We keep hearing from people with balconies, allotments and campers who want a trickle of power when the sun is gone. I'd like us to make a small vertical wind turbine that keeps a 12 V battery topped up. It should take wind from any side, start by itself at about 3 m/s, be charging by 5 m/s, and put at least 4 W into the battery at 10 m/s. In light wind, up to 6 m/s, people will just stand it on a table. For anything stronger they'll fix it to a deck or a board with ordinary M5 screws.

It lives outdoors, in rain, frost and summer sun. Fixed down, it has to run in a steady 18 m/s and take gusts of 22 m/s. It mustn't run away when the battery is full or someone has pulled the lead off, because nobody will be standing next to it. Above that wind we can ask the owner to secure it or bring it in. It has to go into a camper locker that's 320 by 320 mm and 480 mm high, and weigh no more than 2.6 kg so that one hand can carry it.

We expect to sell about 1,500 a year at around 200 euros, so it should cost us no more than 80 euros to build. There's little money for tooling up front, so please spend it only where it really pays.

# The design

**How much rotor 4 W needs**

I start from the power. A simple rotor turns perhaps 15% of the wind's power into shaft power, and I expect to lose up to half of that before the battery. So 4 W at the battery means about 8 W at the shaft. At 10 m/s that is 8 / (0.15 x 0.5 x 1.2 x 1000) = 0.09 m2 of swept area. The locker leaves room for a rotor about 260 across and 355 high, which is 0.092 m2.

I weigh a lift rotor with slim blades against a drag rotor with two scoops. The lift rotor yields more, but it starts badly in light wind, and its tips run at about three times the wind speed. In 18 m/s that is 54 m/s at a radius of 0.13 m, or nearly 4,000 rpm on a balcony. Scoops work best with the tips at about 0.8 of the wind speed, so 590 rpm in 10 m/s. They also start by themselves, so I take scoops.

Each scoop is an arc of 76 mm radius over 170 degrees, with its centre 56 mm from the axis. The inner sides reach 20 mm past the axis, so the scoops overlap by 40 mm and some air crosses the middle to push the returning one. The end plates' tips reach a radius of about 131.

**Holding it up**

For strength I take a 25 m/s gust, a little above the brief. The push is 1.25 x 0.5 x 1.2 x 25² x 0.092, about 43 N; I design for 44, centred 200 mm above the table.

A rotor on a single bearing block below would leave the view open. But 44 N on a lever of 190 mm is over 8 N m, about 165 MPa in an 8 mm shaft, reversed every turn. With a bearing at each end, each hub passes 22 N into the shaft close to a bearing, and the stress stays near 15 MPa. So the frame is two triangular plates on three posts. The posts' inner faces stand at radius 142, which leaves 11 mm to the rotor and about 10 mm to the output lead, stored round one post.

The posts are a 20 x 10 aluminium extrusion, 400 long, with two ports that are simply tapped M4 at the ends. The slot also takes hammer nuts for a bracket. The plates are 2 mm sheet, laser cut, with three edges folded down. Cast plates would need tools, and the cost aim rules that out.

The base is galvanised steel, so the feet screw straight into it. A steel top plate would weigh about 0.68 kg against 0.23 in aluminium, and would take the turbine from 2.31 to 2.76 kg, over the limit. So the top is aluminium.

Two M5 holes sit right at the foot of each post, on a circle of 275, so the bolts hold the posts and not the middle of a springy sheet.

**A generator that lets go in 3 m/s**

At 3 m/s the rotor gives roughly 0.25 x 0.5 x 1.2 x 3² x 0.092 x 0.13 = 0.016 N m. A small bought motor that needs 3,000 rpm for 12 V would want a 1:7 gear, and then even 3 mN m of cogging feels like 21 at the rotor. It would sit still. So I drive an ironless disc generator directly: nine coils between two steel discs with twelve magnets each. Nothing in it cogs.

The magnets are stock 15 x 5 discs, cheaper than shaped segments. Each coil has 19 layers of 11 turns of 0.4 wire. Three coils in series hold 3 x 209 x 48 mm = 30 m of wire, or 4.1 ohm a phase. I expect 40 V DC per 1,000 rpm, so 17.6 V at 440 rpm. The rotor's 8 W then allow about 0.45 A, which is between 5 and 6 W at the battery.

The air gaps are 1 mm a side, and they decide how the shaft is held. If the lower bearing fixed its height, 400 mm of post would stand in the chain, and over 50 °C the aluminium grows 0.12 mm more than the steel shaft. So the upper bearing, right beside the generator, fixes the height. Its outer ring is bonded onto a lip in its housing, and the shaft hangs in it by a rain cap. The lower ring slides in a plain bore, and an O-ring keeps it from turning. Both inner rings are bonded to the shaft.

The discs attract each other with an estimated 140 N. The aluminium spacer between them takes that, so the bearings don't feel it. Three M4 jacking screws let the lower disc on under control. They run at radius 17, between the spacer (14) and the stator's bore (20).

The coils are potted in a moulded carrier, the only piece worth an injection mould: it has pegs, thin walls and moulded-in metal bushes. Six M3 screws clamp those bushes through 12 mm sleeves to the top plate, metal on metal, so no plastic creeps under load.

**Stopping it when nobody is there**

A friction brake needs a governor, wears and costs assembly time. The generator can brake by itself if its phases are shorted. A Zener diode fires three thyristors at 14.3 V, and a speed-sensing circuit fires them from about 500 rpm, so a full battery, a pulled lead and strong wind should all be covered by a few cheap parts on the rectifier board. A second set of thyristors there has its own trigger, in case one fails. The model shows only the board and its capacitor. The heat goes into the winding, hence class H wire and class F resin.

The braking torque passes from the disc spacer into the shaft. It's about 1.1 N m in a 25 m/s gust by the sum above, and I allow 1.2. A set screw alone would have to pass all of it, and if it slipped, the brake would be lost. So the spacer is also bonded to the shaft. The compound covers 20 mm and stops short of the bearing, so it bears 1,200 / (3.14 x 8 x 20 x 4) = 0.6 N/mm2. What a medium-strength compound holds on aluminium, beside a hot stator, must still be set against that.

**Making it**

The scoops are 0.5 mm aluminium, laser cut and rolled. Their tabs go through slots in the 1 mm end plates and are folded over, which saves rivets. Hubs, housings, spacer and cap are turned from bar. The shaft is ground stainless bar of one diameter with three flats. Bearings (8 x 16 x 5, sealed), magnets, feet, sleeves and screws are bought.

The top plate is built up first. The bearing housing goes on, the shaft drops through from above, and the upper disc and spacer come up from below, onto the compound. Then follow sleeves, stator, lower disc and board. The finished wind rotor slides up the shaft, the posts are screwed on, and the base closes the frame.

**Checking against the brief**

- Locker: met as drawn. The turbine is 423 high, of 480, and 280 x 242 over the plates; the end of the lead adds a few millimetres. The guard has to go round the rotor's 262 mm circle, and its size must still be checked against the 320.
- Mass: met as drawn, 2.31 kg of the 2.6 allowed, but open until the guard and the stiffer frame are weighed in.
- Standing free in 6 m/s: met as drawn, but open with the guard, which catches wind too. Without it the push is 2.5 N, and it tips at about 2.31 x 9.81 x 63.5 / 202 = 7 N.
- M5 fixing: open; the holes are drawn, for screws with socket heads. They sit between the rotor and the posts, so the guard must let a key reach them. The owner also needs spacers as high as the feet, 12 mm, and no more than 8 across, so six must come in the box; the parts list doesn't have them yet.
- 4 W at 10 m/s: to be tested, like the next two points, with the guard on; I calculate 5 to 6 W without it.
- Charging by 5 m/s: to be tested. It needs about 340 rpm, a tip speed just under the wind's.
- Starting at 3 m/s: to be tested. The bearing seals may take 5 mN m, and a two-scoop rotor has weak angles, where the torque left over has to be worked out.
- Wind from any side: the upright axis needs no turning to the wind, but whether it starts from every side, past the posts, is to be tested.
- Steady 18 m/s and gusts of 22: to be tested. The load case is 44 N, but speed and heat need proof, and the guard will slow the air that cools the stator. Without it I estimate 590 rpm and a winding at 120 to 147 °C in 20 m/s and air of 30 °C, against the resin's 155. The magnets are plain N42, good to about 80 °C. Both temperatures have to be worked out with the guard and in hotter air, and the magnets need a hotter grade if they pass their limit.
- No runaway with the battery full or the lead off: to be tested, also on each set of thyristors alone.
- Rain, frost and sun: to be tested.
- 80 euros: not costed. Cut sheet, stock magnets and bearings, direct drive and a single injection mould serve it. Prices for 1,500 a year have to be asked for, also to show whether the mould pays.

The weak spots are known. Bolted down, the frame sways at about 26 Hz, and the scoops push twice a turn, so they meet it near 790 rpm. A gust above 23 m/s on an already hot winding could take the rotor there for as long as it lasts. That's only 1 m/s above the brief's gusts, so the frame must be stiffer; how much, and at what weight, has to be worked out. A plain resistor in place of a battery also makes the brake bite later; how fast the rotor then gets must be calculated before release. The hubs' two set screws share the braking torque. If both slip, the brake is lost, so they go on the test list, with the spacer's bond. The rotor has no guard and no mechanical brake, so before a storm the owner must take the leads off the battery, short them and tie the rotor by the hole in an end plate's tip, or bring it in. The rotor's bare edges are in a child's reach on a table, so rotor and hot stator need a mesh guard that the tie can pass through. Its openings and its cost in power, cooling and stability have to be worked out; with the stiffer frame it may add 0.29 kg at most. Changing the upper bearing means taking most of the turbine apart.

So two needs are missed: the turbine isn't yet safe in a child's reach, and it has too little margin above the brief's gusts. The model that follows has neither the guard nor the stiffer frame, and we can't release the turbine until both are in it.

design.py (build123d, millimetres) builds the pieces and their assembly, and ends with product, the parts list, where each made piece names the folder of its shop programs. Its other words: bodies: what moves as one, the first standing still; joins: how the copies of a body hold; joints: a tree, each at 0 in the pose drawn; flexible: thin and springy; cables: drawn only; order: each copy with the way it comes from, and how far; show: about six seconds of the product at work; stands: false if it is held, hung or bolted down; mounted: what a wall, door or bench holds; set: formed after fitting; in_place: wound, tied or threaded where it sits; yearly: how many are made in a year; spec: the ratings, loads, sizes and flows of such a product.

FILE: design.py
"""Micro Savonius wind turbine with a coreless disc generator."""
from math import asin, cos, degrees, pi, radians, sin, tan

from build123d import *


# Threads: tap drills and clearance holes
M3, M3_CORE, M3_CLEAR = 3, 2.5, 3.4
M4, M4_CORE, M4_CLEAR = 4, 3.3, 4.5
M5_CLEAR = 5.5
SINK_D, SINK_HOLE = 6.72, 4  # seat of an ISO 10642 M3 head; the wide hole leaves a land in 2 mm sheet
EDGE, LEAD_IN = 0.3, 0.5  # chamfers on turned pieces, and where the shaft goes in

# Posts: 20 x 10 slotted profile, slot 6.2
POST_W, POST_T, POST_L, POST_CORNER = 20, 10, 400, 1
POST_R, POST_ANGLES = 147, (90, 210, 330)
SLOT_W, SLOT_LIP = 6.2, 1.6
SLOT_INSIDE, SLOT_SIDE, SLOT_FLOOR, SLOT_DEPTH, SLOT_ROUND = 11, 2.5, 3.2, 7.5, 0.4  # the hammer nut for profile 20, slot 6 turns in it
PORTS, PORT_THREAD = [(-2, -6.8), (-2, 6.8)], 12

# Frame plates: triangles with clipped corners and folded edges
PLATE_T, PLATE_SIDE, PLATE_CORNER = 2, 89, 153  # thickness; from the axis to a flange and to a corner
FLANGE_L, FLANGE_H, FLANGE_BEND, FLANGE_SLOPE, FLANGE_ROUND = 249, 8, 2, 4, 6
FLAT_SIDE = PLATE_SIDE - PLATE_T - FLANGE_BEND
FOOT_R, FOOT_D, FOOT_TIP, FOOT_H = 127, 20, 17, 12
FOOT_HOLE, FOOT_SINK, FOOT_SEAT, FOOT_WASHER = 4.3, 9, 3.4, 10.6
ANCHOR_R, ANCHOR_SIDE = 137, 11  # holes for two M5 anchor bolts right at the foot of each post

# Sealed bearings 688 in housings under both plates
BORE, BEARING_D, BEARING_W = 8, 16, 5
SHAFT_D = BORE - 0.02  # f7: room for the retaining compound that bonds both inner rings
SEAT_D = FLOAT_D = BEARING_D + 0.02  # H7 on this size: the upper outer ring is bonded onto its lip, the lower one floats
CORD, GROOVE_D, GROOVE_W, GROOVE_Z = 1, 17.6, 1.3, -1.2  # O-ring 16 x 1 round the floating ring, squeezed by a fifth
HOUSING_HOLE, SPIGOT_D, SPIGOT_H = 19, 18.8, 3
HOUSING_D, HOUSING_T, HOUSING_LIP, HOUSING_SCREW_R = 37, 3, 14, 15
RAIN_CAP_D, RAIN_CAP_H, RAIN_CAP_TOP, RAIN_CAP_RIM, RAIN_CAP_GAP, RAIN_CAP_THREAD = 20, 2, 9, 0.5, 0.5, 7

# Wind rotor
POSE, SCOOP_ANGLES = 30, (0, 180)
SCOOP_R, SCOOP_T, SCOOP_H, SCOOP_OFFSET = 76, 0.5, 355, 56
SCOOP_START, SCOOP_SPAN = 160, 170  # degrees from the line through both scoops' centres
TAB_ANGLES, TAB_SPAN, TAB_FOLD, TAB_BEND = range(10, 161, 50), 12, 6, 0.5
DRAIN_AT, DRAIN_SPAN, DRAIN_H = 31, 4, 2  # notches that let rain out
END_T, END_MARGIN, END_HOLLOW, END_ROUND = 1, 3, 135, 4  # thickness; rim outside a scoop; radii of the hollow edge and the tip
END_START, END_OVER = 190, 4  # degrees: where the rim begins, and how far it runs past the scoop
TAB_SLOT_W, TAB_SLOT_R, TAB_SLOT_SPAN = 1, SCOOP_R - 0.3, TAB_SPAN + 0.2
TIE_R, TIE_ANGLE = 62, 315  # a hole near each tip, for balance washers and to tie the rotor to a post in a storm
FILM_T, BAND_L, BAND_H, PATCH_L, PATCH_H, PATCH_INSET = 0.2, 95, 354, 40, 11, 7
HUB_HOLE, HUB_BOSS_D, HUB_BOSS_H, HUB_SCREW_R = 16, 15.8, 6.5, 11
HUB_D, HUB_T, HUB_SET_Z = 29, 5, 3.8
HUB_BORE = BORE + 0.03  # reamed, in the disc spacer too
NOSE_D = 10.4  # on spacer and rain cap: it meets only a bearing's inner ring
SHAFT_END, FLAT_X, FLAT_L, FLAT_ANGLE, SET_SCREW_L = 2, 3.5, 6, 22, 4

# Generator: 12 poles, 9 coils
DISC_D, DISC_T = 90, 2
DISC_BORE, JACK_R = NOSE_D + 0.3, 17  # it centres on the spacer; circle of the jacking threads
MAGNET_D, MAGNET_H, MAGNET_R, POLES, AIR_GAP = 15, 5, 37, 12, 1
POLE_START = 180 / POLES  # half a pitch off a screw, so that of two like discs, face to face, each north meets a south
CAGE_D, CAGE_T, CAGE_PLAY = 82, 1, 0.2
STATOR_D, STATOR_H, STUD_R, STUDS, STATOR_TURN = 108, 7, 49, 6, 15
STATOR_BORE, STATOR_WALL, STATOR_FLOOR, STATOR_FILLET, BOSS_D, DRAFT = 40, 1.3, 1.1, 0.5, 6.8, 1
COIL_D, COIL_BORE, COIL_H, COIL_R, COILS, COIL_START = 23.5, 7, 5.2, 35.5, 9, 10
COIL_WIRE, COIL_LAYERS, COIL_TURNS = 0.4, 19, 11  # turns a layer; 40 V DC for 1000 rpm and 4.1 ohm a phase
PEG_D = COIL_BORE - 0.2
SPACER_D, SPACER_SCREW_R, SPACER_THREAD = 28, 10, 6
SPACER_SET_Z = 3  # the key reaches this set screw between two of the lower magnets
SPACER_H = STATOR_H + 2 * (AIR_GAP + MAGNET_H - CAGE_T)
SLEEVE_D, SLEEVE_BORE, SLEEVE_L = 6, 3.2, 12
BUSH_D, BUSH_WAIST_D, BUSH_WAIST_L = 4.5, 4.2, 2  # metal through the stator, so that its screws, at 0.5 N m, clamp no plastic
WASHER_T, LOCK_WASHER_T = 0.5, 0.8

# Rectifier board with the brake, parts downward; places on it are seen from the parts' side
BOARD_AT, BOARD_W, CAP_D, CAP_H = (93.5, -47), 26, 12.5, 16
BOARD_L, BOARD_T, BOARD_ROUND, BOARD_GAP, BOARD_HOLE = 62, 1.6, 2, 6, 3.2
BOARD_SCREWS, CAP_AT = [(-8.5, 27), (8.5, -27)], (0, 11)
STANDOFF_D, BOARD_STANDOFF_L, CLIP_STANDOFF_L = 4.2, PLATE_T + BOARD_GAP, 4  # self-clinching, M3
WIRE_D, WIRE_PITCH = 1.6, 4.2
PHASE_PADS = [(0, -13 - i * WIRE_PITCH) for i in range(3)]
OUTPUT_PADS = [(5, 19 + i * WIRE_PITCH) for i in range(2)]  # plus, minus
CLIP_R, CLIP_D, CLIP_W, CLIP_T, CLIP_LEGS, CLIP_SCREW, CLIP_END = 132, 3, 10, 1.2, 2.6, 9.5, 14.5  # P-clip on the output lead
LEAD_TURNS, LEAD_PITCH, LEAD_DROP = 10, 4, 9.5

# Heights of the undersides
BASE_Z = FOOT_H
POST_Z = BASE_Z + PLATE_T
TOP_Z = POST_Z + POST_L
SCOOP_Z = POST_Z + 11
STATOR_Z = TOP_Z - SLEEVE_L - STATOR_H
MAGNET_Z = STATOR_Z - AIR_GAP - MAGNET_H
SPACER_Z = MAGNET_Z + CAGE_T
BEARINGS_Z = [z + SPIGOT_H - BEARING_W for z in (BASE_Z, TOP_Z)]
SHAFT_Z, RAIN_CAP_Z = BEARINGS_Z[0] - SHAFT_END, BEARINGS_Z[1] + BEARING_W
SPACER_L = BEARINGS_Z[1] - SPACER_Z  # with its nose, which sets the air gaps from the upper bearing
PILOT_L = SPACER_Z - (SCOOP_Z + SCOOP_H + HUB_BOSS_H)  # under the spacer: through the lower disc, down to the hub
BOARD_Z = TOP_Z - BOARD_GAP

# Along the shaft, from its lower end
SHAFT_L = RAIN_CAP_Z - SHAFT_Z
FLATS = [z - SHAFT_Z for z in (SCOOP_Z - HUB_SET_Z, SCOOP_Z + SCOOP_H + HUB_SET_Z, SPACER_Z + SPACER_SET_Z)]

UP = (Align.CENTER, Align.CENTER, Align.MIN)
FLIP = Rot(180, 0, 0)
BOARD_PLACE = Pos(*BOARD_AT, BOARD_Z) * FLIP


def polar(r, angle):
    return r * cos(radians(angle)), r * sin(radians(angle))


def circle_of(r, count, start=0):
    return [polar(r, start + i * 360 / count) for i in range(count)]


def turned(point, angle):
    return Vector(*point).rotate(Axis.Z, angle)


POST_HOLES = [tuple(turned((POST_R + x, y), a))[:2] for a in POST_ANGLES for x, y in PORTS]
FOOT_HOLES = [polar(FOOT_R, a) for a in POST_ANGLES]
ANCHOR_HOLES = [tuple(turned((ANCHOR_R, side * ANCHOR_SIDE), a))[:2] for a in POST_ANGLES for side in (-1, 1)]
HOUSING_HOLES = circle_of(HOUSING_SCREW_R, 3, POST_ANGLES[0])
STUD_HOLES = circle_of(STUD_R, STUDS, STATOR_TURN)
BOARD_HOLES = [(BOARD_AT[0] + x, BOARD_AT[1] - y) for x, y in BOARD_SCREWS]
HUB_HOLES = circle_of(HUB_SCREW_R, 3, 60)
SPACER_HOLES = circle_of(SPACER_SCREW_R, 3, 60)
JACK_HOLES = circle_of(JACK_R, 3, POLE_START)
MAGNET_PLACES = circle_of(MAGNET_R, POLES, POLE_START)
COIL_PLACES = circle_of(COIL_R, COILS, COIL_START)
CLIP_HOLE = tuple(turned((CLIP_R, CLIP_SCREW), POST_ANGLES[2]))[:2]
STANDOFF_HOLES = BOARD_HOLES + [CLIP_HOLE]
BASE_CUT, TOP_CUT = {M4_CLEAR: POST_HOLES, M5_CLEAR: ANCHOR_HOLES}, {M4_CLEAR: POST_HOLES, M3_CLEAR: STUD_HOLES}


def plate_face(*patterns):
    """The flat middle of a frame plate, with its holes."""
    with BuildSketch() as face:
        RegularPolygon(FLAT_SIDE, 3, major_radius=False, rotation=90)
        RegularPolygon(PLATE_CORNER, 3, major_radius=False, rotation=-90, mode=Mode.INTERSECT)
        Circle(HOUSING_HOLE / 2, mode=Mode.SUBTRACT)
        for pattern in patterns:
            for d, places in pattern.items():
                with Locations(*places):
                    Circle(d / 2, mode=Mode.SUBTRACT)
    return face.sketch


def flange_face():
    """The straight part of a flange, hanging from y = 0."""
    drop, half = FLANGE_H - PLATE_T - FLANGE_BEND, FLANGE_L / 2
    with BuildSketch() as face:
        Polygon((-half, 0), (FLANGE_SLOPE - half, -drop), (half - FLANGE_SLOPE, -drop), (half, 0), align=None)
        fillet(face.vertices().group_by(Axis.Y)[0], FLANGE_ROUND)
    return face.sketch


def frame_plate(cut, drilled):
    face, straight = plate_face(cut, drilled), flange_face()
    with BuildPart() as flange:
        with BuildSketch(Plane.YZ):
            with Locations((-FLAT_SIDE, -FLANGE_BEND)):
                Circle(FLANGE_BEND + PLATE_T)
                Circle(FLANGE_BEND, mode=Mode.SUBTRACT)
                Rectangle(FLANGE_H, FLANGE_H, align=(Align.MAX, Align.MIN), mode=Mode.INTERSECT)
        extrude(amount=FLANGE_L / 2, both=True)
        with BuildSketch(Plane.XZ.offset(PLATE_SIDE - PLATE_T)):
            with Locations((0, -FLANGE_BEND)):
                add(straight)
        extrude(amount=PLATE_T)
    with BuildPart() as plate:
        extrude(face, PLATE_T, dir=(0, 0, 1))
        with PolarLocations(0, 3):
            add(flange.part)
        with Locations((0, 0, PLATE_T)), Locations(*HOUSING_HOLES):
            CounterSinkHole(SINK_HOLE / 2, SINK_D / 2, PLATE_T, 90)
    return plate.part


def make_base_plate():
    """Of steel, so that the feet screw straight into it. Two anchor bolts at each post hold it down, and raise the frame's sway to 26 Hz."""
    return frame_plate(BASE_CUT, {M4: FOOT_HOLES})


def make_top_plate():
    return frame_plate(TOP_CUT, {STANDOFF_D: STANDOFF_HOLES})


def post_section():
    """The extrusion; its slot faces +x, away from the rotor."""
    face, lip = POST_T / 2, POST_T / 2 - SLOT_LIP
    side = [(face, SLOT_W / 2), (lip, SLOT_W / 2), (lip, SLOT_INSIDE / 2), (lip - SLOT_SIDE, SLOT_INSIDE / 2), (face - SLOT_DEPTH, SLOT_FLOOR / 2)]
    with BuildSketch() as section:
        RectangleRounded(POST_T, POST_W, POST_CORNER)
        Polygon(*side, *[(x, -y) for x, y in reversed(side)], align=None, mode=Mode.SUBTRACT)
        fillet([v for v in section.vertices() if abs(v.Y) < POST_W / 3], SLOT_ROUND)
        with Locations(*PORTS):
            Circle(M4_CORE / 2, mode=Mode.SUBTRACT)
    return section.sketch


def make_post():
    section = post_section()
    with BuildPart() as post:
        extrude(section, POST_L, dir=(0, 0, 1))
        with Locations((0, 0, 0), (0, 0, POST_L - PORT_THREAD)), Locations(*PORTS):
            Cylinder(M4 / 2, PORT_THREAD, align=UP, mode=Mode.SUBTRACT)
    return post.part


def housing_body(seat, depth):
    """The flange lies under the plate, whose underside is z = 0; the spigot passes through it."""
    with BuildPart() as housing:
        with Locations((0, 0, -HOUSING_T)):
            Cylinder(HOUSING_D / 2, HOUSING_T, align=UP)
        Cylinder(SPIGOT_D / 2, SPIGOT_H, align=UP)
        Hole(HOUSING_LIP / 2)
        with Locations((0, 0, SPIGOT_H)):
            Hole(seat / 2, depth)
        chamfer(housing.edges().group_by(Axis.Z)[-1], EDGE)
        with Locations(*HOUSING_HOLES):
            Hole(M3 / 2, HOUSING_T)
    return housing.part


def make_bearing_housing():
    return housing_body(SEAT_D, BEARING_W)


def make_floating_housing():
    """Bored through, so that the lower bearing can move with the shaft's end; the O-ring keeps its outer ring from turning."""
    body = housing_body(FLOAT_D, SPIGOT_H + HOUSING_T)
    with BuildPart() as housing:
        add(body)
        with Locations((0, 0, GROOVE_Z)):
            Cylinder(GROOVE_D / 2, GROOVE_W, mode=Mode.SUBTRACT)
    return housing.part


TAB_L = END_T - TAB_BEND + pi / 2 * (TAB_BEND + SCOOP_T / 2) + TAB_FOLD - TAB_BEND  # before it is folded


def make_scoop(folded=True):
    """Rolled about z from its inner edge at +x; the tabs pass through the end plates and are folded inward."""
    inner, middle = SCOOP_R - SCOOP_T, Plane.XY.offset(SCOOP_H / 2)
    with BuildPart() as tab:
        with BuildSketch(Plane.XZ) as profile:
            with Locations((SCOOP_R, 0)):
                if folded:
                    Rectangle(SCOOP_T + TAB_FOLD, END_T + SCOOP_T, align=Align.MAX)
                    with Locations((-SCOOP_T, 0)):
                        Rectangle(TAB_FOLD, END_T, align=Align.MAX, mode=Mode.SUBTRACT)
                    fillet(profile.vertices().sort_by_distance((inner, -END_T))[0], TAB_BEND)
                    fillet(profile.vertices().sort_by_distance((SCOOP_R, -END_T - SCOOP_T))[0], TAB_BEND + SCOOP_T)
                else:
                    Rectangle(SCOOP_T, TAB_L, align=Align.MAX)
        revolve(axis=Axis.Z, revolution_arc=TAB_SPAN)
    with BuildPart() as drain:
        with BuildSketch(Plane.XZ), Locations((SCOOP_R, 0), (SCOOP_R, SCOOP_H)):
            Rectangle(4 * SCOOP_T, 2 * DRAIN_H)
        revolve(axis=Axis.Z, revolution_arc=DRAIN_SPAN)
    with BuildPart() as scoop:
        with BuildSketch(Plane.XZ), Locations((inner, 0)):
            Rectangle(SCOOP_T, SCOOP_H, align=Align.MIN)
        revolve(axis=Axis.Z, revolution_arc=SCOOP_SPAN)
        with Locations(*[Rot(0, 0, a - TAB_SPAN / 2) for a in TAB_ANGLES]):
            add([tab.part, tab.part.mirror(middle)])
        add(drain.part, rotation=(0, 0, DRAIN_AT - DRAIN_SPAN / 2), mode=Mode.SUBTRACT)
    return scoop.part


def make_end_plate():
    """An S that follows both scoops, with slots for their tabs."""
    centre, rim = Vector(SCOOP_OFFSET, 0), SCOOP_R + END_MARGIN
    waist, tip = (centre + polar(rim, a) for a in (END_START, SCOOP_START + SCOOP_SPAN + END_OVER))
    with BuildPart() as plate:
        with BuildSketch() as outline:
            with BuildLine():
                for side in (1, -1):
                    RadiusArc(waist * side, tip * side, -rim)
                    RadiusArc(tip * side, waist * -side, END_HOLLOW)
            make_face()
            fillet(outline.vertices().sort_by_distance((0, 0))[2:], END_ROUND)
            with BuildLine(mode=Mode.PRIVATE) as slots:
                for a in TAB_ANGLES:
                    CenterArc(centre, TAB_SLOT_R, SCOOP_START + a - TAB_SLOT_SPAN / 2, TAB_SLOT_SPAN)
            with PolarLocations(0, len(SCOOP_ANGLES)):
                for arc in slots.edges():
                    SlotArc(arc, TAB_SLOT_W, mode=Mode.SUBTRACT)
                with Locations(centre + polar(TIE_R, TIE_ANGLE)):
                    Circle(M4_CLEAR / 2, mode=Mode.SUBTRACT)
            Circle(HUB_HOLE / 2, mode=Mode.SUBTRACT)
            with Locations(Rot(0, 0, FLAT_ANGLE)), Locations(*HUB_HOLES):
                Circle(M3_CLEAR / 2, mode=Mode.SUBTRACT)
        extrude(amount=END_T)
    return plate.part


def film(inner, length, height):
    """Reflective film as it lies on a scoop, from +x."""
    with BuildPart() as sticker:
        with BuildSketch(Plane.XZ), Locations((inner, 0)):
            Rectangle(FILM_T, height, align=Align.MIN)
        revolve(axis=Axis.Z, revolution_arc=degrees(length / (inner + FILM_T / 2)))
    return sticker.part


def make_reflective_band():
    return film(SCOOP_R, BAND_L, BAND_H)


def make_reflective_patch():
    return film(SCOOP_R - SCOOP_T - FILM_T, PATCH_L, PATCH_H)


def make_hub():
    """The flange lies inside the rotor, below z = 0; the boss passes through the end plate."""
    with BuildPart() as hub:
        with Locations((0, 0, -HUB_T)):
            Cylinder(HUB_D / 2, HUB_T, align=UP)
        Cylinder(HUB_BOSS_D / 2, HUB_BOSS_H, align=UP)
        Hole(HUB_BORE / 2)
        chamfer(hub.edges().group_by(Axis.Z)[-1], EDGE)
        chamfer(hub.edges().group_by(Axis.Z)[0].sort_by(SortBy.RADIUS)[0], LEAD_IN)
        with Locations(*HUB_HOLES):
            Hole(M3 / 2, HUB_T)
        with Locations(Pos(0, 0, HUB_SET_Z) * Rot(0, 90, 0)):
            Cylinder(M3 / 2, HUB_D / 2, align=UP, mode=Mode.SUBTRACT)
    return hub.part


def make_shaft():
    """Of bar that is sold ground. It hangs in the upper bearing by the rain cap, and is bonded into both inner rings and the disc spacer."""
    with BuildPart() as shaft:
        Cylinder(SHAFT_D / 2, SHAFT_L, align=UP)
        chamfer(shaft.edges().filter_by(GeomType.CIRCLE), LEAD_IN)
        with Locations((0, 0, SHAFT_L)):
            Hole(M3 / 2, RAIN_CAP_THREAD)
            Hole(M3_CORE / 2, RAIN_CAP_THREAD + 2)
        with Locations(*[(FLAT_X + 1, 0, z) for z in FLATS]):
            Box(2, BORE, FLAT_L, mode=Mode.SUBTRACT)
    return shaft.part


def make_rain_cap():
    """Screwed to the shaft's end, it rests on the upper bearing's inner ring, roofs the bearing and flings the rain off."""
    with BuildPart() as cap:
        with BuildSketch(Plane.XZ):
            Polygon((0, 0), (NOSE_D / 2, 0), (NOSE_D / 2, RAIN_CAP_GAP), (RAIN_CAP_D / 2, RAIN_CAP_GAP), (RAIN_CAP_D / 2, RAIN_CAP_GAP + RAIN_CAP_RIM),
                    (RAIN_CAP_TOP / 2, RAIN_CAP_H), (0, RAIN_CAP_H), align=None)
        revolve(axis=Axis.Z)
        with Locations((0, 0, RAIN_CAP_H)):
            CounterSinkHole(SINK_HOLE / 2, SINK_D / 2, RAIN_CAP_H, 90)
    return cap.part


def make_magnet_disc():
    """Back iron; cage and magnets are glued to its face at z = 0, with a north pole outward in line with each jacking thread.
    Three M4 x 40 screws in these threads let the lower disc on, and draw it off, against the magnets' 140 N."""
    with BuildPart() as disc:
        Cylinder(DISC_D / 2, DISC_T, align=UP)
        Hole(DISC_BORE / 2)
        with Locations(*JACK_HOLES):
            Hole(M4 / 2)
        with Locations((0, 0, DISC_T)), Locations(*SPACER_HOLES):
            CounterSinkHole(SINK_HOLE / 2, SINK_D / 2, DISC_T, 90)
    return disc.part


def make_magnet_cage():
    """It places the magnets and keeps them from flying outward. Of its six large holes, three pass the jacking screws;
    in the upper cage the other three take their tips, which lines the lower disc up with the spacer's threads."""
    with BuildPart() as cage:
        with BuildSketch():
            Circle(CAGE_D / 2)
            with Locations(*MAGNET_PLACES):
                Circle((MAGNET_D + CAGE_PLAY) / 2, mode=Mode.SUBTRACT)
            Circle(DISC_BORE / 2, mode=Mode.SUBTRACT)
            with Locations(*SPACER_HOLES):
                Circle(M3_CLEAR / 2, mode=Mode.SUBTRACT)
            with Locations(*JACK_HOLES, *[(x, -y) for x, y in JACK_HOLES]):
                Circle(M4_CLEAR / 2, mode=Mode.SUBTRACT)
        extrude(amount=CAGE_T)
    return cage.part

def make_disc_spacer():
    """The nose above and the pilot below centre the discs and their cages."""
    with BuildPart() as spacer:
        Cylinder(SPACER_D / 2, SPACER_H, align=UP)
        chamfer(spacer.edges().filter_by(GeomType.CIRCLE), EDGE)
        with Locations((0, 0, -PILOT_L)):
            Cylinder(NOSE_D / 2, PILOT_L + SPACER_L, align=UP)
        Hole(HUB_BORE / 2)
        levels = spacer.edges().group_by(Axis.Z)
        chamfer(levels[0] + levels[-1], EDGE)
        with Locations(*SPACER_HOLES):
            Hole(M3_CORE / 2)
            with Locations((0, 0, 0), (0, 0, SPACER_H - SPACER_THREAD)):
                Cylinder(M3 / 2, SPACER_THREAD, align=UP, mode=Mode.SUBTRACT)
        with Locations(Pos(0, 0, SPACER_SET_Z) * Rot(0, 90, 0)):
            Cylinder(M3 / 2, SPACER_D / 2, align=UP, mode=Mode.SUBTRACT)
    return spacer.part


def trough(wall, floor):
    """The stator's ring, drafted toward its underside; with a wall and a floor, the room inside it."""
    inner, outer, lean = STATOR_BORE / 2 + wall, STATOR_D / 2 - wall, (STATOR_H - floor) * tan(radians(DRAFT))
    with BuildPart() as ring:
        with BuildSketch(Plane.XZ) as section:
            Polygon((inner + lean, floor), (outer - lean, floor), (outer, STATOR_H), (inner, STATOR_H), align=None)
            if floor:
                fillet(section.vertices().group_by(Axis.Y)[0], STATOR_FILLET)
        revolve(axis=Axis.Z)
    return ring.part

def make_stator_carrier():
    """An open tray: pegs, cored from below, place the coils; bosses at the rim are moulded round the bushes."""
    body, room, bush = trough(0, 0), trough(STATOR_WALL, STATOR_FLOOR), make_stator_bush()
    slope, core = tan(radians(DRAFT)), PEG_D / 2 - STATOR_FLOOR
    with BuildPart() as carrier:
        add(body)
        add(room, mode=Mode.SUBTRACT)
        with BuildSketch(Plane.XY.offset(STATOR_H)), PolarLocations(STUD_R + BOSS_D / 2, STUDS):
            SlotCenterToCenter(BOSS_D, BOSS_D)
        extrude(amount=STATOR_FLOOR - STATOR_H, taper=-DRAFT)
        add(body, mode=Mode.INTERSECT)
        with Locations(*COIL_PLACES):
            with Locations((0, 0, STATOR_FLOOR)):
                Cone(PEG_D / 2, PEG_D / 2 - COIL_H * slope, COIL_H, align=UP)
            Cone(core, core - COIL_H * slope, COIL_H, align=UP, mode=Mode.SUBTRACT)
        with PolarLocations(STUD_R, STUDS):
            Hole(BUSH_WAIST_D / 2)
            add(bush, mode=Mode.SUBTRACT)
    return carrier.part


def make_coil():
    """The room that the winding fills."""
    return make_ring(COIL_D, COIL_BORE, COIL_H)


def make_potting():
    """The resin round and over the coils, level with the rim."""
    room, carrier = trough(STATOR_WALL, STATOR_FLOOR), make_stator_carrier()
    with BuildPart() as potting:
        add(room)
        with Locations((0, 0, STATOR_FLOOR)), Locations(*COIL_PLACES):
            Cylinder(COIL_D / 2, COIL_H, align=UP, mode=Mode.SUBTRACT)
        add(carrier, mode=Mode.SUBTRACT)
    return max(potting.solids(), key=lambda solid: solid.volume)


def make_rectifier_board():
    with BuildPart() as board:
        with BuildSketch():
            RectangleRounded(BOARD_W, BOARD_L, BOARD_ROUND)
            with Locations(*BOARD_SCREWS):
                Circle(BOARD_HOLE / 2, mode=Mode.SUBTRACT)
        extrude(amount=BOARD_T)
    return board.part


# Bought parts
def make_ring(d, bore, height):
    with BuildPart() as ring:
        Cylinder(d / 2, height, align=UP)
        Hole(bore / 2)
    return ring.part


def make_stator_bush():
    """The plastic grips its knurl and fills its waist, so it can neither turn nor slide."""
    with BuildPart() as bush:
        Cylinder(BUSH_D / 2, STATOR_H, align=UP)
        with Locations((0, 0, STATOR_H / 2)):
            Cylinder(BUSH_D / 2, BUSH_WAIST_L, mode=Mode.SUBTRACT)
            Cylinder(BUSH_WAIST_D / 2, BUSH_WAIST_L)
        Hole(SLEEVE_BORE / 2)
    return bush.part


def make_o_ring():
    with BuildPart() as ring:
        Torus((BEARING_D + CORD) / 2, CORD / 2)
    return ring.part


def make_can(d, height, edge):
    with BuildPart() as can:
        Cylinder(d / 2, height, align=UP)
        fillet(can.edges().filter_by(GeomType.CIRCLE), edge)
    return can.part


def make_screw(head, d, length):
    """Socket screws: button ISO 7380, cap ISO 4762, countersunk ISO 10642, set ISO 4026."""
    r = d / 2
    top, key = {"button": (0.55 * d, d / 2 + 0.5), "cap": (d, 2.5), "countersunk": (0, 2), "set": (0, 1.5)}[head]
    with BuildPart() as screw:
        with BuildSketch(Plane.XZ):
            with BuildLine():
                tip = [(0, top), (0, -length), (0.77 * r, -length), (r, 0.12 * d - length)]
                if head == "button":
                    Polyline(*tip, (r, 0), (0.95 * d, 0), (0.95 * d, 0.08 * d))
                    RadiusArc((0.95 * d, 0.08 * d), (0.8 * r, top), -d)
                    Line((0.8 * r, top), (0, top))
                else:
                    Polyline(*tip, *{"cap": [(r, 0), (2.75, 0), (2.75, top - 0.3), (2.5, top)], "countersunk": [(r, r - SINK_D / 2), (SINK_D / 2, 0)], "set": [(r, 0)]}[head], close=True)
            make_face()
        revolve(axis=Axis.Z)
        with BuildSketch(Plane.XY.offset(top)):
            RegularPolygon(key / 2, 6, major_radius=False)
        extrude(amount=-0.4 * d, mode=Mode.SUBTRACT)
    return screw.part


def make_cap_nut():
    """DIN 1587 M3."""
    with BuildPart() as nut:
        with BuildSketch():
            RegularPolygon(5.5 / 2, 6, major_radius=False)
        extrude(amount=2.4)
        Cylinder(2.6, 6, align=UP)
        fillet(nut.edges().sort_by(Axis.Z)[-1], 2.5)
        Cylinder(M3 / 2, 3.6, align=UP, mode=Mode.SUBTRACT)
    return nut.part


def make_bearing_outer_ring():
    with BuildPart() as ring:
        Cylinder(BEARING_D / 2, BEARING_W, align=UP)
        Hole(10.7 / 2)
        with Locations((0, 0, 0), (0, 0, BEARING_W)):
            Cylinder(13.4 / 2, 0.6, mode=Mode.SUBTRACT)  # the seals lie below the faces
    return ring.part


def make_cable_clip():
    """The cable runs along y above x = 0."""
    r, bend, upper = (CLIP_D + CLIP_T) / 2, 1 + CLIP_T / 2, CLIP_LEGS - CLIP_T / 2
    fall = degrees(asin((r + CLIP_T / 2 - upper - bend) / (r + bend)))
    knee = polar(r + bend, fall)[0]
    with BuildPart() as clip:
        with BuildLine(Plane.XZ) as path:
            Line((CLIP_END, CLIP_T / 2), (0, CLIP_T / 2))
            CenterArc((0, r + CLIP_T / 2), r, -90, -270 - fall)
            CenterArc((knee, upper + bend), bend, 180 - fall, 90 + fall)
            Line((knee, upper), (CLIP_END, upper))
        with BuildSketch(Plane(origin=(CLIP_END, 0, CLIP_T / 2), x_dir=(0, 1, 0), z_dir=(-1, 0, 0))):
            Rectangle(CLIP_W, CLIP_T)
        sweep(path=path.line)
        with Locations((CLIP_SCREW, 0)):
            Hole(4.4 / 2)
        fillet(clip.edges().filter_by(Axis.Z).group_by(Axis.X)[-1], 0.4 * CLIP_W)
    return clip.part


def make_foot():
    with BuildPart() as foot:
        with Locations((0, 0, -FOOT_H)):
            Cone(FOOT_TIP / 2, FOOT_D / 2, FOOT_H, align=UP)
            fillet(foot.edges().group_by(Axis.Z)[0], 1.2)
            Cylinder(FOOT_SINK / 2, FOOT_H - FOOT_SEAT, align=UP, mode=Mode.SUBTRACT)
        Hole(FOOT_HOLE / 2)
        with Locations((0, 0, -FOOT_SEAT)):
            Cylinder(FOOT_WASHER / 2, 1, align=UP, mode=Mode.SUBTRACT)  # the moulded-in washer
    return foot.part


def make_foot_washer():
    with BuildPart() as washer:
        with Locations((0, 0, -FOOT_SEAT)):
            Cylinder(FOOT_WASHER / 2, 1, align=UP)
        Hole(FOOT_HOLE / 2)
    return washer.part


# Wiring: each path is a list of points with their directions
def in_stator(r, angle, z, heading):
    """A point in the stator's frame; heading 0 is outward, 90 counterclockwise."""
    return Vector(*polar(r, angle + STATOR_TURN), STATOR_Z + z), Vector(polar(1, angle + STATOR_TURN + heading))


def on_board(at, z, way):
    return (BOARD_PLACE * Pos(*at, z)).position, Vector(way)


def coil_start(coil):
    """Over a coil, under the resin, to the inner end of its winding."""
    angle, z = COIL_START + coil * 360 / COILS, STATOR_FLOOR + COIL_H + COIL_WIRE / 2
    return [in_stator(COIL_R - COIL_D / 2, angle, z, 0), in_stator(COIL_R - COIL_BORE / 2, angle, z, 0)]


def channel(coil, steps, z):
    """Along the channel inside the coils, over so many coil pitches."""
    return [in_stator(COIL_R - COIL_D / 2 - 1.2, COIL_START + (coil + (k + 0.5) / 2) * 360 / COILS, z, 90) for k in range(int(2 * steps))]


def coil_finish(coil, steps, z):
    """From the outer end of a coil's winding on along the channel."""
    return [in_stator(COIL_R - COIL_D / 2, COIL_START + coil * 360 / COILS, z, 150), *channel(coil, steps, z)]


def star_wire(coil):
    """From the inner end of one phase's first coil to that of the next."""
    return [(point, -way) for point, way in reversed(coil_start(coil))] + channel(coil, 1, COIL_H) + coil_start(coil + 1)


def phase_end(phase):
    """The last coil of a phase, out between two coils, to the joint with its lead deep in the resin."""
    z, gap = 2 + 1.5 * phase, COIL_START - 180 / COILS
    return coil_finish(6 + phase, 2.5 - phase, z) + [in_stator(r, gap, z, 0) for r in (COIL_R - COIL_D / 2, COIL_R)] + [in_stator(STUD_R + 1, gap - 2.5 * phase, 2, 0)]


def phase_lead(phase):
    joint, pad, up, high = phase_end(phase)[-1][0], PHASE_PADS[2 - phase], Vector(0, 0, 1), BOARD_GAP - WIRE_D
    return [(joint, up), (joint + (0, 0, 5), up), (joint + (5, -1, 12), Vector(2, -1, 2)), (joint + (14, -10, 15), Vector(1, -1, 0)),
            *[on_board((x, pad[1]), -high, (1, 0, 0)) for x in (-BOARD_W / 2, pad[0] - high)], on_board(pad, 0, (0, 0, -1))]


def output_lead(core):
    """From its pad through the clip, down the right post, and wound round it for storage."""
    def at_post(x, y, z, heading, fall=0):
        return turned((x, y, z), POST_ANGLES[2]), Vector(*polar(1, heading + POST_ANGLES[2]), -fall)

    x, y, z = (POST_T + WIRE_D) / 2, (POST_W + WIRE_D) / 2, TOP_Z - LEAD_DROP - core * WIRE_D
    near_x, near_y, beside = POST_T / 2 - POST_CORNER, POST_W / 2 - POST_CORNER, (0.5 - core) * (CLIP_D - WIRE_D)
    half = [(-near_x, -y, 0), (near_x, -y, 0), (x, -near_y, 90), (x, near_y, 90)]
    lap = half + [(-px, -py, heading + 180) for px, py, heading in half]
    clipped = [at_post(CLIP_R + end * CLIP_W / 2, beside, TOP_Z - CLIP_T - CLIP_D / 2, 0) for end in (-1, 1)]
    wound = [at_post(POST_R + px, py, z - k * LEAD_PITCH / len(lap), heading) for k, (px, py, heading) in enumerate(lap * LEAD_TURNS + half)]
    over_board = on_board((BOARD_W / 2 - 2, OUTPUT_PADS[0][1] - 3 + 2 * core), -BOARD_GAP / 2, (2, 1, 0))
    return [on_board(OUTPUT_PADS[core], 0, (1, 1, 2)), over_board, *clipped, at_post(POST_R - x, beside - 3, z + 3, 270, 1), at_post(POST_R - x, -near_y, z, 270),
            *wound, (wound[-1][0] + (6, 1, 7), Vector(1, 0, 0))]


def cable(d, finish, path):
    return {"d": d, "finish": finish, "through": [["frame", [round(v, 2) for v in point], [round(v, 3) for v in way]] for point, way in path]}


if __name__ == "__main__":
    post, scoop, end_plate, hub, disc = make_post(), make_scoop(), make_end_plate(), make_hub(), make_magnet_disc()
    band, patch, coil, foot, cap_nut = make_reflective_band(), make_reflective_patch(), make_coil(), make_foot(), make_cap_nut()
    magnet, cage, foot_washer = make_can(MAGNET_D, MAGNET_H, 0.3), make_magnet_cage(), make_foot_washer()
    inner_ring, outer_ring = make_ring(10.6, BORE, BEARING_W), make_bearing_outer_ring()
    sleeve, bush = make_ring(SLEEVE_D, SLEEVE_BORE, SLEEVE_L), make_stator_bush()
    washer, standoff = make_ring(7, 3.2, WASHER_T), make_ring(STANDOFF_D, M3, BOARD_STANDOFF_L)
    post_screw, foot_screw, button_screw = make_screw("button", M4, 12), make_screw("button", M4, 8), make_screw("button", M3, 6)
    stator_screw, set_screw = make_screw("cap", M3, 25), make_screw("set", M3, SET_SCREW_L)
    housing_screw, disc_screw = make_screw("countersunk", M3, 5), make_screw("countersunk", M3, 8)

    plates, cover, under_clip = (BASE_Z, TOP_Z), TOP_Z + PLATE_T, TOP_Z - CLIP_LEGS - WASHER_T
    rotor, keyed, stator = Rot(0, 0, POSE), Rot(0, 0, POSE + FLAT_ANGLE), Pos(0, 0, STATOR_Z) * Rot(0, 0, STATOR_TURN)
    scoops = [rotor * Rot(0, 0, a) * Pos(SCOOP_OFFSET, 0, SCOOP_Z) * Rot(0, 0, SCOOP_START) for a in SCOOP_ANGLES]
    band_place = Pos(0, 0, (SCOOP_H - BAND_H) / 2) * Rot(0, 0, SCOOP_SPAN - degrees((BAND_L + 0.5) / SCOOP_R))
    patch_places = [Pos(0, 0, z) * Rot(0, 0, SCOOP_SPAN - degrees((PATCH_L + PATCH_INSET) / SCOOP_R)) for z in (1, SCOOP_H - PATCH_H - 1)]
    hubs = [keyed * Pos(0, 0, SCOOP_Z) * FLIP, keyed * Pos(0, 0, SCOOP_Z + SCOOP_H)]
    discs = [keyed * Pos(0, 0, MAGNET_Z) * FLIP, keyed * Pos(0, 0, SPACER_Z + SPACER_H + CAGE_T)]

    assembly = Compound(children=[
        Pos(0, 0, BASE_Z) * make_base_plate(),  # Base plate-1
        Pos(0, 0, TOP_Z) * make_top_plate(),  # Top plate-1
        *[Rot(0, 0, a) * Pos(POST_R, 0, POST_Z) * post for a in POST_ANGLES],  # Post
        *[Pos(*at, z) * way * post_screw for z, way in ((BASE_Z, FLIP), (cover, Rot())) for at in POST_HOLES],  # Post screw, thread lock
        *[Pos(*at, BASE_Z) * foot for at in FOOT_HOLES],  # Foot
        *[Pos(*at, BASE_Z) * foot_washer for at in FOOT_HOLES],  # Foot washer
        *[Pos(*at, BASE_Z - FOOT_SEAT) * FLIP * foot_screw for at in FOOT_HOLES],  # Foot screw, thread lock
        Pos(0, 0, BASE_Z) * make_floating_housing(),  # Floating housing-1
        Pos(0, 0, BASE_Z + GROOVE_Z) * make_o_ring(),  # O-ring-1
        Pos(0, 0, TOP_Z) * make_bearing_housing(),  # Bearing housing-1
        *[Pos(*at, z + PLATE_T) * housing_screw for z in plates for at in HOUSING_HOLES],  # Housing screw, thread lock
        *[Pos(0, 0, z) * outer_ring for z in BEARINGS_Z],  # Bearing outer ring
        *[Pos(0, 0, z) * inner_ring for z in BEARINGS_Z],  # Bearing inner ring
        keyed * Pos(0, 0, SHAFT_Z) * make_shaft(),  # Shaft-1
        Pos(0, 0, RAIN_CAP_Z) * make_rain_cap(),  # Rain cap-1
        Pos(0, 0, RAIN_CAP_Z + RAIN_CAP_H) * disc_screw,  # Rain cap screw, thread lock-1
        *[place * scoop for place in scoops],  # Scoop
        *[rotor * Pos(0, 0, z) * end_plate for z in (SCOOP_Z - END_T, SCOOP_Z + SCOOP_H)],  # End plate
        *[place * band_place * band for place in scoops],  # Reflective band
        *[place * spot * patch for place in scoops for spot in patch_places],  # Reflective patch
        *[place * hub for place in hubs],  # Hub
        *[place * Pos(*at, END_T) * button_screw for place in hubs for at in HUB_HOLES],  # Hub screw, thread lock
        *[keyed * Pos(FLAT_X + SET_SCREW_L, 0, SHAFT_Z + z) * Rot(0, 90, 0) * set_screw for z in FLATS],  # Set screw, thread lock
        keyed * Pos(0, 0, SPACER_Z) * make_disc_spacer(),  # Disc spacer-1
        *[place * disc for place in discs],  # Magnet disc
        *[place * Pos(*at, DISC_T) * disc_screw for place in discs for at in SPACER_HOLES],  # Disc screw, thread lock
        *[place * Pos(0, 0, -CAGE_T) * cage for place in discs],  # Magnet cage
        *[place * Pos(*at, -MAGNET_H) * magnet for place in discs for at in MAGNET_PLACES],  # Magnet
        stator * make_stator_carrier(),  # Stator carrier-1
        *[stator * Pos(*at, STATOR_FLOOR) * coil for at in COIL_PLACES],  # Coil
        stator * make_potting(),  # Potting-1
        *[Pos(*at, STATOR_Z) * bush for at in STUD_HOLES],  # Stator bush
        *[Pos(*at, STATOR_Z + STATOR_H) * sleeve for at in STUD_HOLES],  # Stator sleeve
        *[Pos(*at, STATOR_Z - WASHER_T) * FLIP * stator_screw for at in STUD_HOLES],  # Stator screw, thread lock
        *[Pos(*at, z) * washer for z in (STATOR_Z - WASHER_T, cover) for at in STUD_HOLES],  # Washer
        *[Pos(*at, cover + WASHER_T) * cap_nut for at in STUD_HOLES],  # Cap nut
        BOARD_PLACE * make_rectifier_board(),  # Rectifier board-1
        BOARD_PLACE * Pos(*CAP_AT, BOARD_T) * make_can(CAP_D, CAP_H, 0.8),  # Capacitor-1
        *[Pos(*at, BOARD_Z) * standoff for at in BOARD_HOLES],  # Board standoff
        *[BOARD_PLACE * Pos(*at, BOARD_T) * button_screw for at in BOARD_SCREWS],  # Board screw, thread lock
        Rot(0, 0, POST_ANGLES[2]) * Pos(CLIP_R, 0, TOP_Z) * Rot(0, 0, 90) * FLIP * make_cable_clip(),  # Cable clip-1
        Pos(*CLIP_HOLE, cover - CLIP_STANDOFF_L) * make_ring(STANDOFF_D, M3, CLIP_STANDOFF_L),  # Clip standoff-1
        Pos(*CLIP_HOLE, under_clip) * washer,  # Washer-13
        Pos(*CLIP_HOLE, under_clip - LOCK_WASHER_T) * make_ring(6.2, 3.1, LOCK_WASHER_T),  # Lock washer-1
        Pos(*CLIP_HOLE, under_clip - LOCK_WASHER_T) * FLIP * button_screw,  # Clip screw-1
    ])


def copies(name, first, last=None):
    return [f"{name}-{i}" for i in range(first, (last or first) + 1)]


def locked(screw, first, last=None):
    return copies(f"{screw}, thread lock", first, last)


def put(names, way=(0, 0, 1), travel=20):
    return {"put": names, "from": list(way), "travel": travel}


def stainless(name):
    return {"bought": name, "material": "stainless steel 304", "finish": "stainless steel"}


STANDOFFS = copies("Board standoff", 1, 2) + ["Clip standoff-1"]
DOWN, KEY_WAY = (0, 0, -1), (*polar(1, POSE + FLAT_ANGLE), 0)
BEARING = {"bought": "BEARING 688", "material": "stainless steel 420", "finish": "stainless steel"}
FOOT_NAME = "rubber foot 20 x 12, screw hole M4, 9 kg"

product = {
    "name": "Micro Savonius wind turbine, outdoor",
    "yearly": 1500,
    "pieces": {
        "Base plate": {"folder": "base_plate", "material": "galvanised steel DX51D", "finish": "white paint"},
        "Top plate": {"folder": "top_plate", "material": "aluminium 5052-H32", "finish": "white paint"},
        "Post": {"folder": "post", "material": "aluminium 6063-T6", "finish": "aluminium"},
        "Bearing housing": {"folder": "bearing_housing", "material": "aluminium 6061-T6", "finish": "aluminium"},
        "Floating housing": {"folder": "floating_housing", "material": "aluminium 6061-T6", "finish": "aluminium"},
        "Shaft": {"folder": "shaft", "material": "stainless steel 303", "finish": "stainless steel"},
        "Rain cap": {"folder": "rain_cap", "material": "aluminium 6061-T6", "finish": "white paint"},
        "Scoop": {"folder": "scoop", "material": "aluminium 5052-H32", "finish": "white paint", "set": True},
        "End plate": {"folder": "end_plate", "material": "aluminium 5052-H32", "finish": "white paint"},
        "Reflective band": {"folder": "reflective_band", "material": "PET", "finish": "#0a1a86 plastic", "flexible": True},
        "Reflective patch": {"folder": "reflective_patch", "material": "PET", "finish": "#b8680c plastic", "flexible": True},
        "Hub": {"folder": "hub", "material": "aluminium 6061-T6", "finish": "aluminium"},
        "Disc spacer": {"folder": "disc_spacer", "material": "aluminium 6061-T6", "finish": "aluminium"},
        "Magnet disc": {"folder": "magnet_disc", "material": "steel DC01", "finish": "zinc steel"},
        "Magnet cage": {"folder": "magnet_cage", "material": "aluminium 5052-H32", "finish": "black aluminium"},
        "Stator carrier": {"folder": "stator_carrier", "material": "PBT-GF30", "finish": "#dde2e4 plastic"},
        "Rectifier board": {"folder": "rectifier_board", "material": "FR4", "finish": "black plastic"},
        "Coil": {"folder": "coil", "material": "copper", "finish": "copper"},

        "Potting": {"bought": "epoxy potting resin, class F, white, poured", "material": "epoxy", "finish": "#dde2e4 plastic", "grams": 26},
        "Magnet": {"bought": "MAGNET 15x5", "finish": "nickel"},  # neodymium N42, poles on the faces
        "Capacitor": {"bought": "electrolytic capacitor 1000 uF 25 V, 12.5 x 16", "material": "aluminium", "finish": "black plastic", "grams": 3},
        "Bearing outer ring": BEARING,
        "Bearing inner ring": BEARING,
        "O-ring": {"bought": "ORING 16x1", "material": "rubber FKM", "finish": "black rubber"},
        "Cable clip": {"bought": "nylon P-clip 3 mm, 10 wide, M4, black", "material": "pa6", "finish": "black plastic", "grams": 0.5, "flexible": True},
        "Clip screw": stainless("ISO7380 M3x6"),
        "Foot": {"bought": FOOT_NAME, "material": "rubber EPDM", "finish": "black rubber", "grams": 3.4},
        "Foot washer": {"bought": FOOT_NAME, "material": "zinc steel", "finish": "zinc steel", "grams": 0.6},
        "Foot screw, thread lock": {**stainless("ISO7380 M4x8"), "finish": "blackened steel"},
        "Post screw, thread lock": stainless("ISO7380 M4x12"),
        "Housing screw, thread lock": stainless("ISO10642 M3x5"),
        "Disc screw, thread lock": stainless("ISO10642 M3x8"),
        "Rain cap screw, thread lock": stainless("ISO10642 M3x8"),
        "Hub screw, thread lock": stainless("ISO7380 M3x6"),
        "Board screw, thread lock": stainless("ISO7380 M3x6"),
        "Set screw, thread lock": stainless("ISO4026 M3x4"),
        "Stator screw, thread lock": stainless("ISO4762 M3x25"),
        "Washer": stainless("ISO7089 M3"),
        "Lock washer": stainless("spring lock washer M3, DIN 127 B, 3.1 x 6.2 x 0.8"),
        "Cap nut": stainless("DIN1587 M3"),
        "Stator sleeve": {"bought": "aluminium round spacer M3 x 12, plain, outside 6", "material": "aluminium", "finish": "anodised aluminium", "grams": 0.65},
        "Stator bush": {"bought": "knurled aluminium insert for moulding in, plain bore 3.2, outside 4.5, 7 long", "material": "aluminium", "finish": "anodised aluminium", "grams": 0.15},
        "Board standoff": stainless("STANDOFF M3x8"),

        "Clip standoff": stainless("STANDOFF M3x4"),
    },
    "bodies": {
        "frame": ["Base plate-1"],
        "rotor": ["Shaft-1", "Rain cap-1", "Rain cap screw, thread lock-1", "Disc spacer-1"] + [copy for name, count in {
            "Bearing inner ring": 2, "Scoop": 2, "End plate": 2, "Reflective band": 2, "Reflective patch": 4, "Hub": 2, "Hub screw, thread lock": 6,
            "Set screw, thread lock": 3, "Magnet disc": 2, "Magnet cage": 2, "Disc screw, thread lock": 6, "Magnet": 2 * POLES}.items() for copy in copies(name, 1, count)],
    },
    "joins": [
        ["Bearing outer ring-2", "Bearing housing-1", "glue"],  # retaining compound of high strength, with activator, in the bare bore: it keeps the rotor from lifting
        *[[f"Bearing inner ring-{i}", "Shaft-1", "glue"] for i in (1, 2)],  # retaining compound of medium strength, with activator: a puller frees it
        ["Disc spacer-1", "Shaft-1", "glue"],  # the same compound, over 20 mm: the brake's torque doesn't hang on the set screw alone
        *[[f"Scoop-{i}", f"End plate-{k}", "stake"] for i in (1, 2) for k in (1, 2)],  # tabs folded over
        *[[f"Reflective band-{i}", f"Scoop-{i}", "glue"] for i in (1, 2)],
        *[[f"Reflective patch-{i + 1}", f"Scoop-{i // 2 + 1}", "glue"] for i in range(4)],
        *[[f"Magnet cage-{i}", f"Magnet disc-{i}", "glue"] for i in (1, 2)],
        *[[f"Magnet-{i + 1}", f"Magnet disc-{i // POLES + 1}", "glue"] for i in range(2 * POLES)],
        *[[copy, "Stator carrier-1", "glue"] for copy in copies("Coil", 1, COILS) + ["Potting-1"]],  # the poured resin bonds them
        *[["Stator carrier-1", copy, "overmould"] for copy in copies("Stator bush", 1, STUDS)],
        ["Capacitor-1", "Rectifier board-1", "solder"],
        *[[copy, "Top plate-1", "press"] for copy in STANDOFFS],  # clinched
    ],
    "joints": [{"name": "spin", "type": "hinge", "on": "frame", "moves": "rotor", "at": [0, 0, TOP_Z], "axis": [0, 0, -1]}],
    "cables": [
        *[cable(0.4, "copper", coil_finish(i, 3, 2 + 0.7 * (i % 3)) + coil_start(i + 3)) for i in range(6)],  # every third coil in series
        *[cable(0.4, "copper", star_wire(i)) for i in range(2)],
        *[cable(0.4, "copper", phase_end(i)) for i in range(3)],
        *[cable(WIRE_D, colour, phase_lead(i)) for i, colour in enumerate(("black plastic", "#a01c18 plastic", "#a01c18 plastic"))],
        *[cable(WIRE_D, colour, output_lead(i)) for i, colour in enumerate(("#d09a78 plastic", "#eadbd0 plastic"))],
    ],
    "order": [
        {"group": "stator", "steps": [put(copies("Stator bush", 1, STUDS)), put(["Stator carrier-1"]), put(copies("Coil", 1, COILS)), {"put": ["Potting-1"], "in_place": "poured"}]},
        {"group": "lower magnets", "steps": [put(["Magnet disc-1"]), put(["Magnet cage-1"]), put(copies("Magnet", 1, POLES))]},
        {"group": "upper magnets", "steps": [
            put(["Magnet disc-2"]), put(["Magnet cage-2"], DOWN), put(copies("Magnet", POLES + 1, 2 * POLES), DOWN), put(["Disc spacer-1"], DOWN), put(locked("Disc screw", 4, 6))]},
        {"group": "board", "steps": [put(["Rectifier board-1"]), put(["Capacitor-1"], DOWN)]},
        {"group": "shaft", "steps": [put(["Shaft-1"]), put(["Rain cap-1"]), put(locked("Rain cap screw", 1))]},
        {"group": "bearing 1", "steps": [put(["Floating housing-1"]), put(["O-ring-1"], DOWN), put(["Bearing outer ring-1", "Bearing inner ring-1"])]},
        {"group": "bearing 2", "steps": [put(["Bearing housing-1"]), put(["Bearing outer ring-2", "Bearing inner ring-2"])]},
        {"group": "base", "steps": [
            put(["Base plate-1"]), put(["@bearing 1"], DOWN), put(locked("Housing screw", 1, 3)),
            put(copies("Foot", 1, 3) + copies("Foot washer", 1, 3), DOWN), put(locked("Foot screw", 1, 3), DOWN)]},
        {"group": "upper end", "steps": [put(["End plate-2"]), put(["Hub-2"], DOWN), put(locked("Hub screw", 4, 6))]},
        {"group": "wind rotor", "steps": [
            put(["End plate-1"]), put(["Hub-1"]), put(locked("Hub screw", 1, 3), DOWN), put(copies("Scoop", 1, 2)), put(["@upper end"]),
            put(["Reflective band-1"], (1, -1, 0)), put(["Reflective band-2"], (-1, 1, 0)),
            put(copies("Reflective patch", 1, 2), (-1, 1, 0)), put(copies("Reflective patch", 3, 4), (1, -1, 0))]},
        put(["Top plate-1"]), put(STANDOFFS), put(["@bearing 2"], DOWN), put(locked("Housing screw", 4, 6)), put(["@shaft"], travel=SHAFT_L),
        put(["@upper magnets"], DOWN, SHAFT_L), put(locked("Set screw", 3), KEY_WAY),
        put(copies("Stator sleeve", 1, STUDS), DOWN), put(["@stator"], DOWN, SHAFT_L), put(copies("Washer", 1, STUDS), DOWN), put(locked("Stator screw", 1, STUDS), DOWN, 30),
        put(copies("Washer", STUDS + 1, 2 * STUDS)), put(copies("Cap nut", 1, STUDS)),
        put(["@lower magnets"], DOWN, POST_L), put(locked("Disc screw", 1, 3), DOWN),  # let on by its jacking screws
        put(["@board"], DOWN), put(locked("Board screw", 1, 2), DOWN),  # the leads are soldered on first, and all hand-made joints varnished
        put(["Cable clip-1"], DOWN), put(["Washer-13"], DOWN), put(["Lock washer-1"], DOWN), put(["Clip screw-1"], DOWN),
        put(["@wind rotor"], DOWN, POST_L), put(locked("Set screw", 1, 2), KEY_WAY, 10),
        put(copies("Post", 1, 3), DOWN), put(locked("Post screw", 7, 12)), put(["@base"], DOWN), put(locked("Post screw", 1, 6), DOWN),
    ],
    # It stands on its feet in light wind; from 8 m/s it is bolted down by six M5 socket screws over spacers 8 across and as high as the feet.
    "stands": False, "mounted": ["Base plate-1"],
    # Rated in 10 m/s at 440 rpm; it bears a steady 20 m/s in air to 30 C, and gusts of 25 m/s at up to 1050 rpm.
    # The board's brake comes on at about 500 rpm and holds the rotor to 590 while it is on a battery in 20 m/s; the scoops' push meets the frame's sway only at 790.
    "spec": {"size": [280, 242, 423], "grams": 2310, "volts": 12, "watts": 5, "rpm": 1050, "use": "outdoor", "mates": [["Base plate-1", "PCD 275"]],
             "loads": [{"on": "Scoop-2", "newtons": 44, "way": [0, 1, 0]}]},  # the push of a 25 m/s gust
    "show": [{"move": {"spin": 180}, "seconds": 2}, {"move": {"spin": 1440}, "seconds": 4, "steady": True}],
}
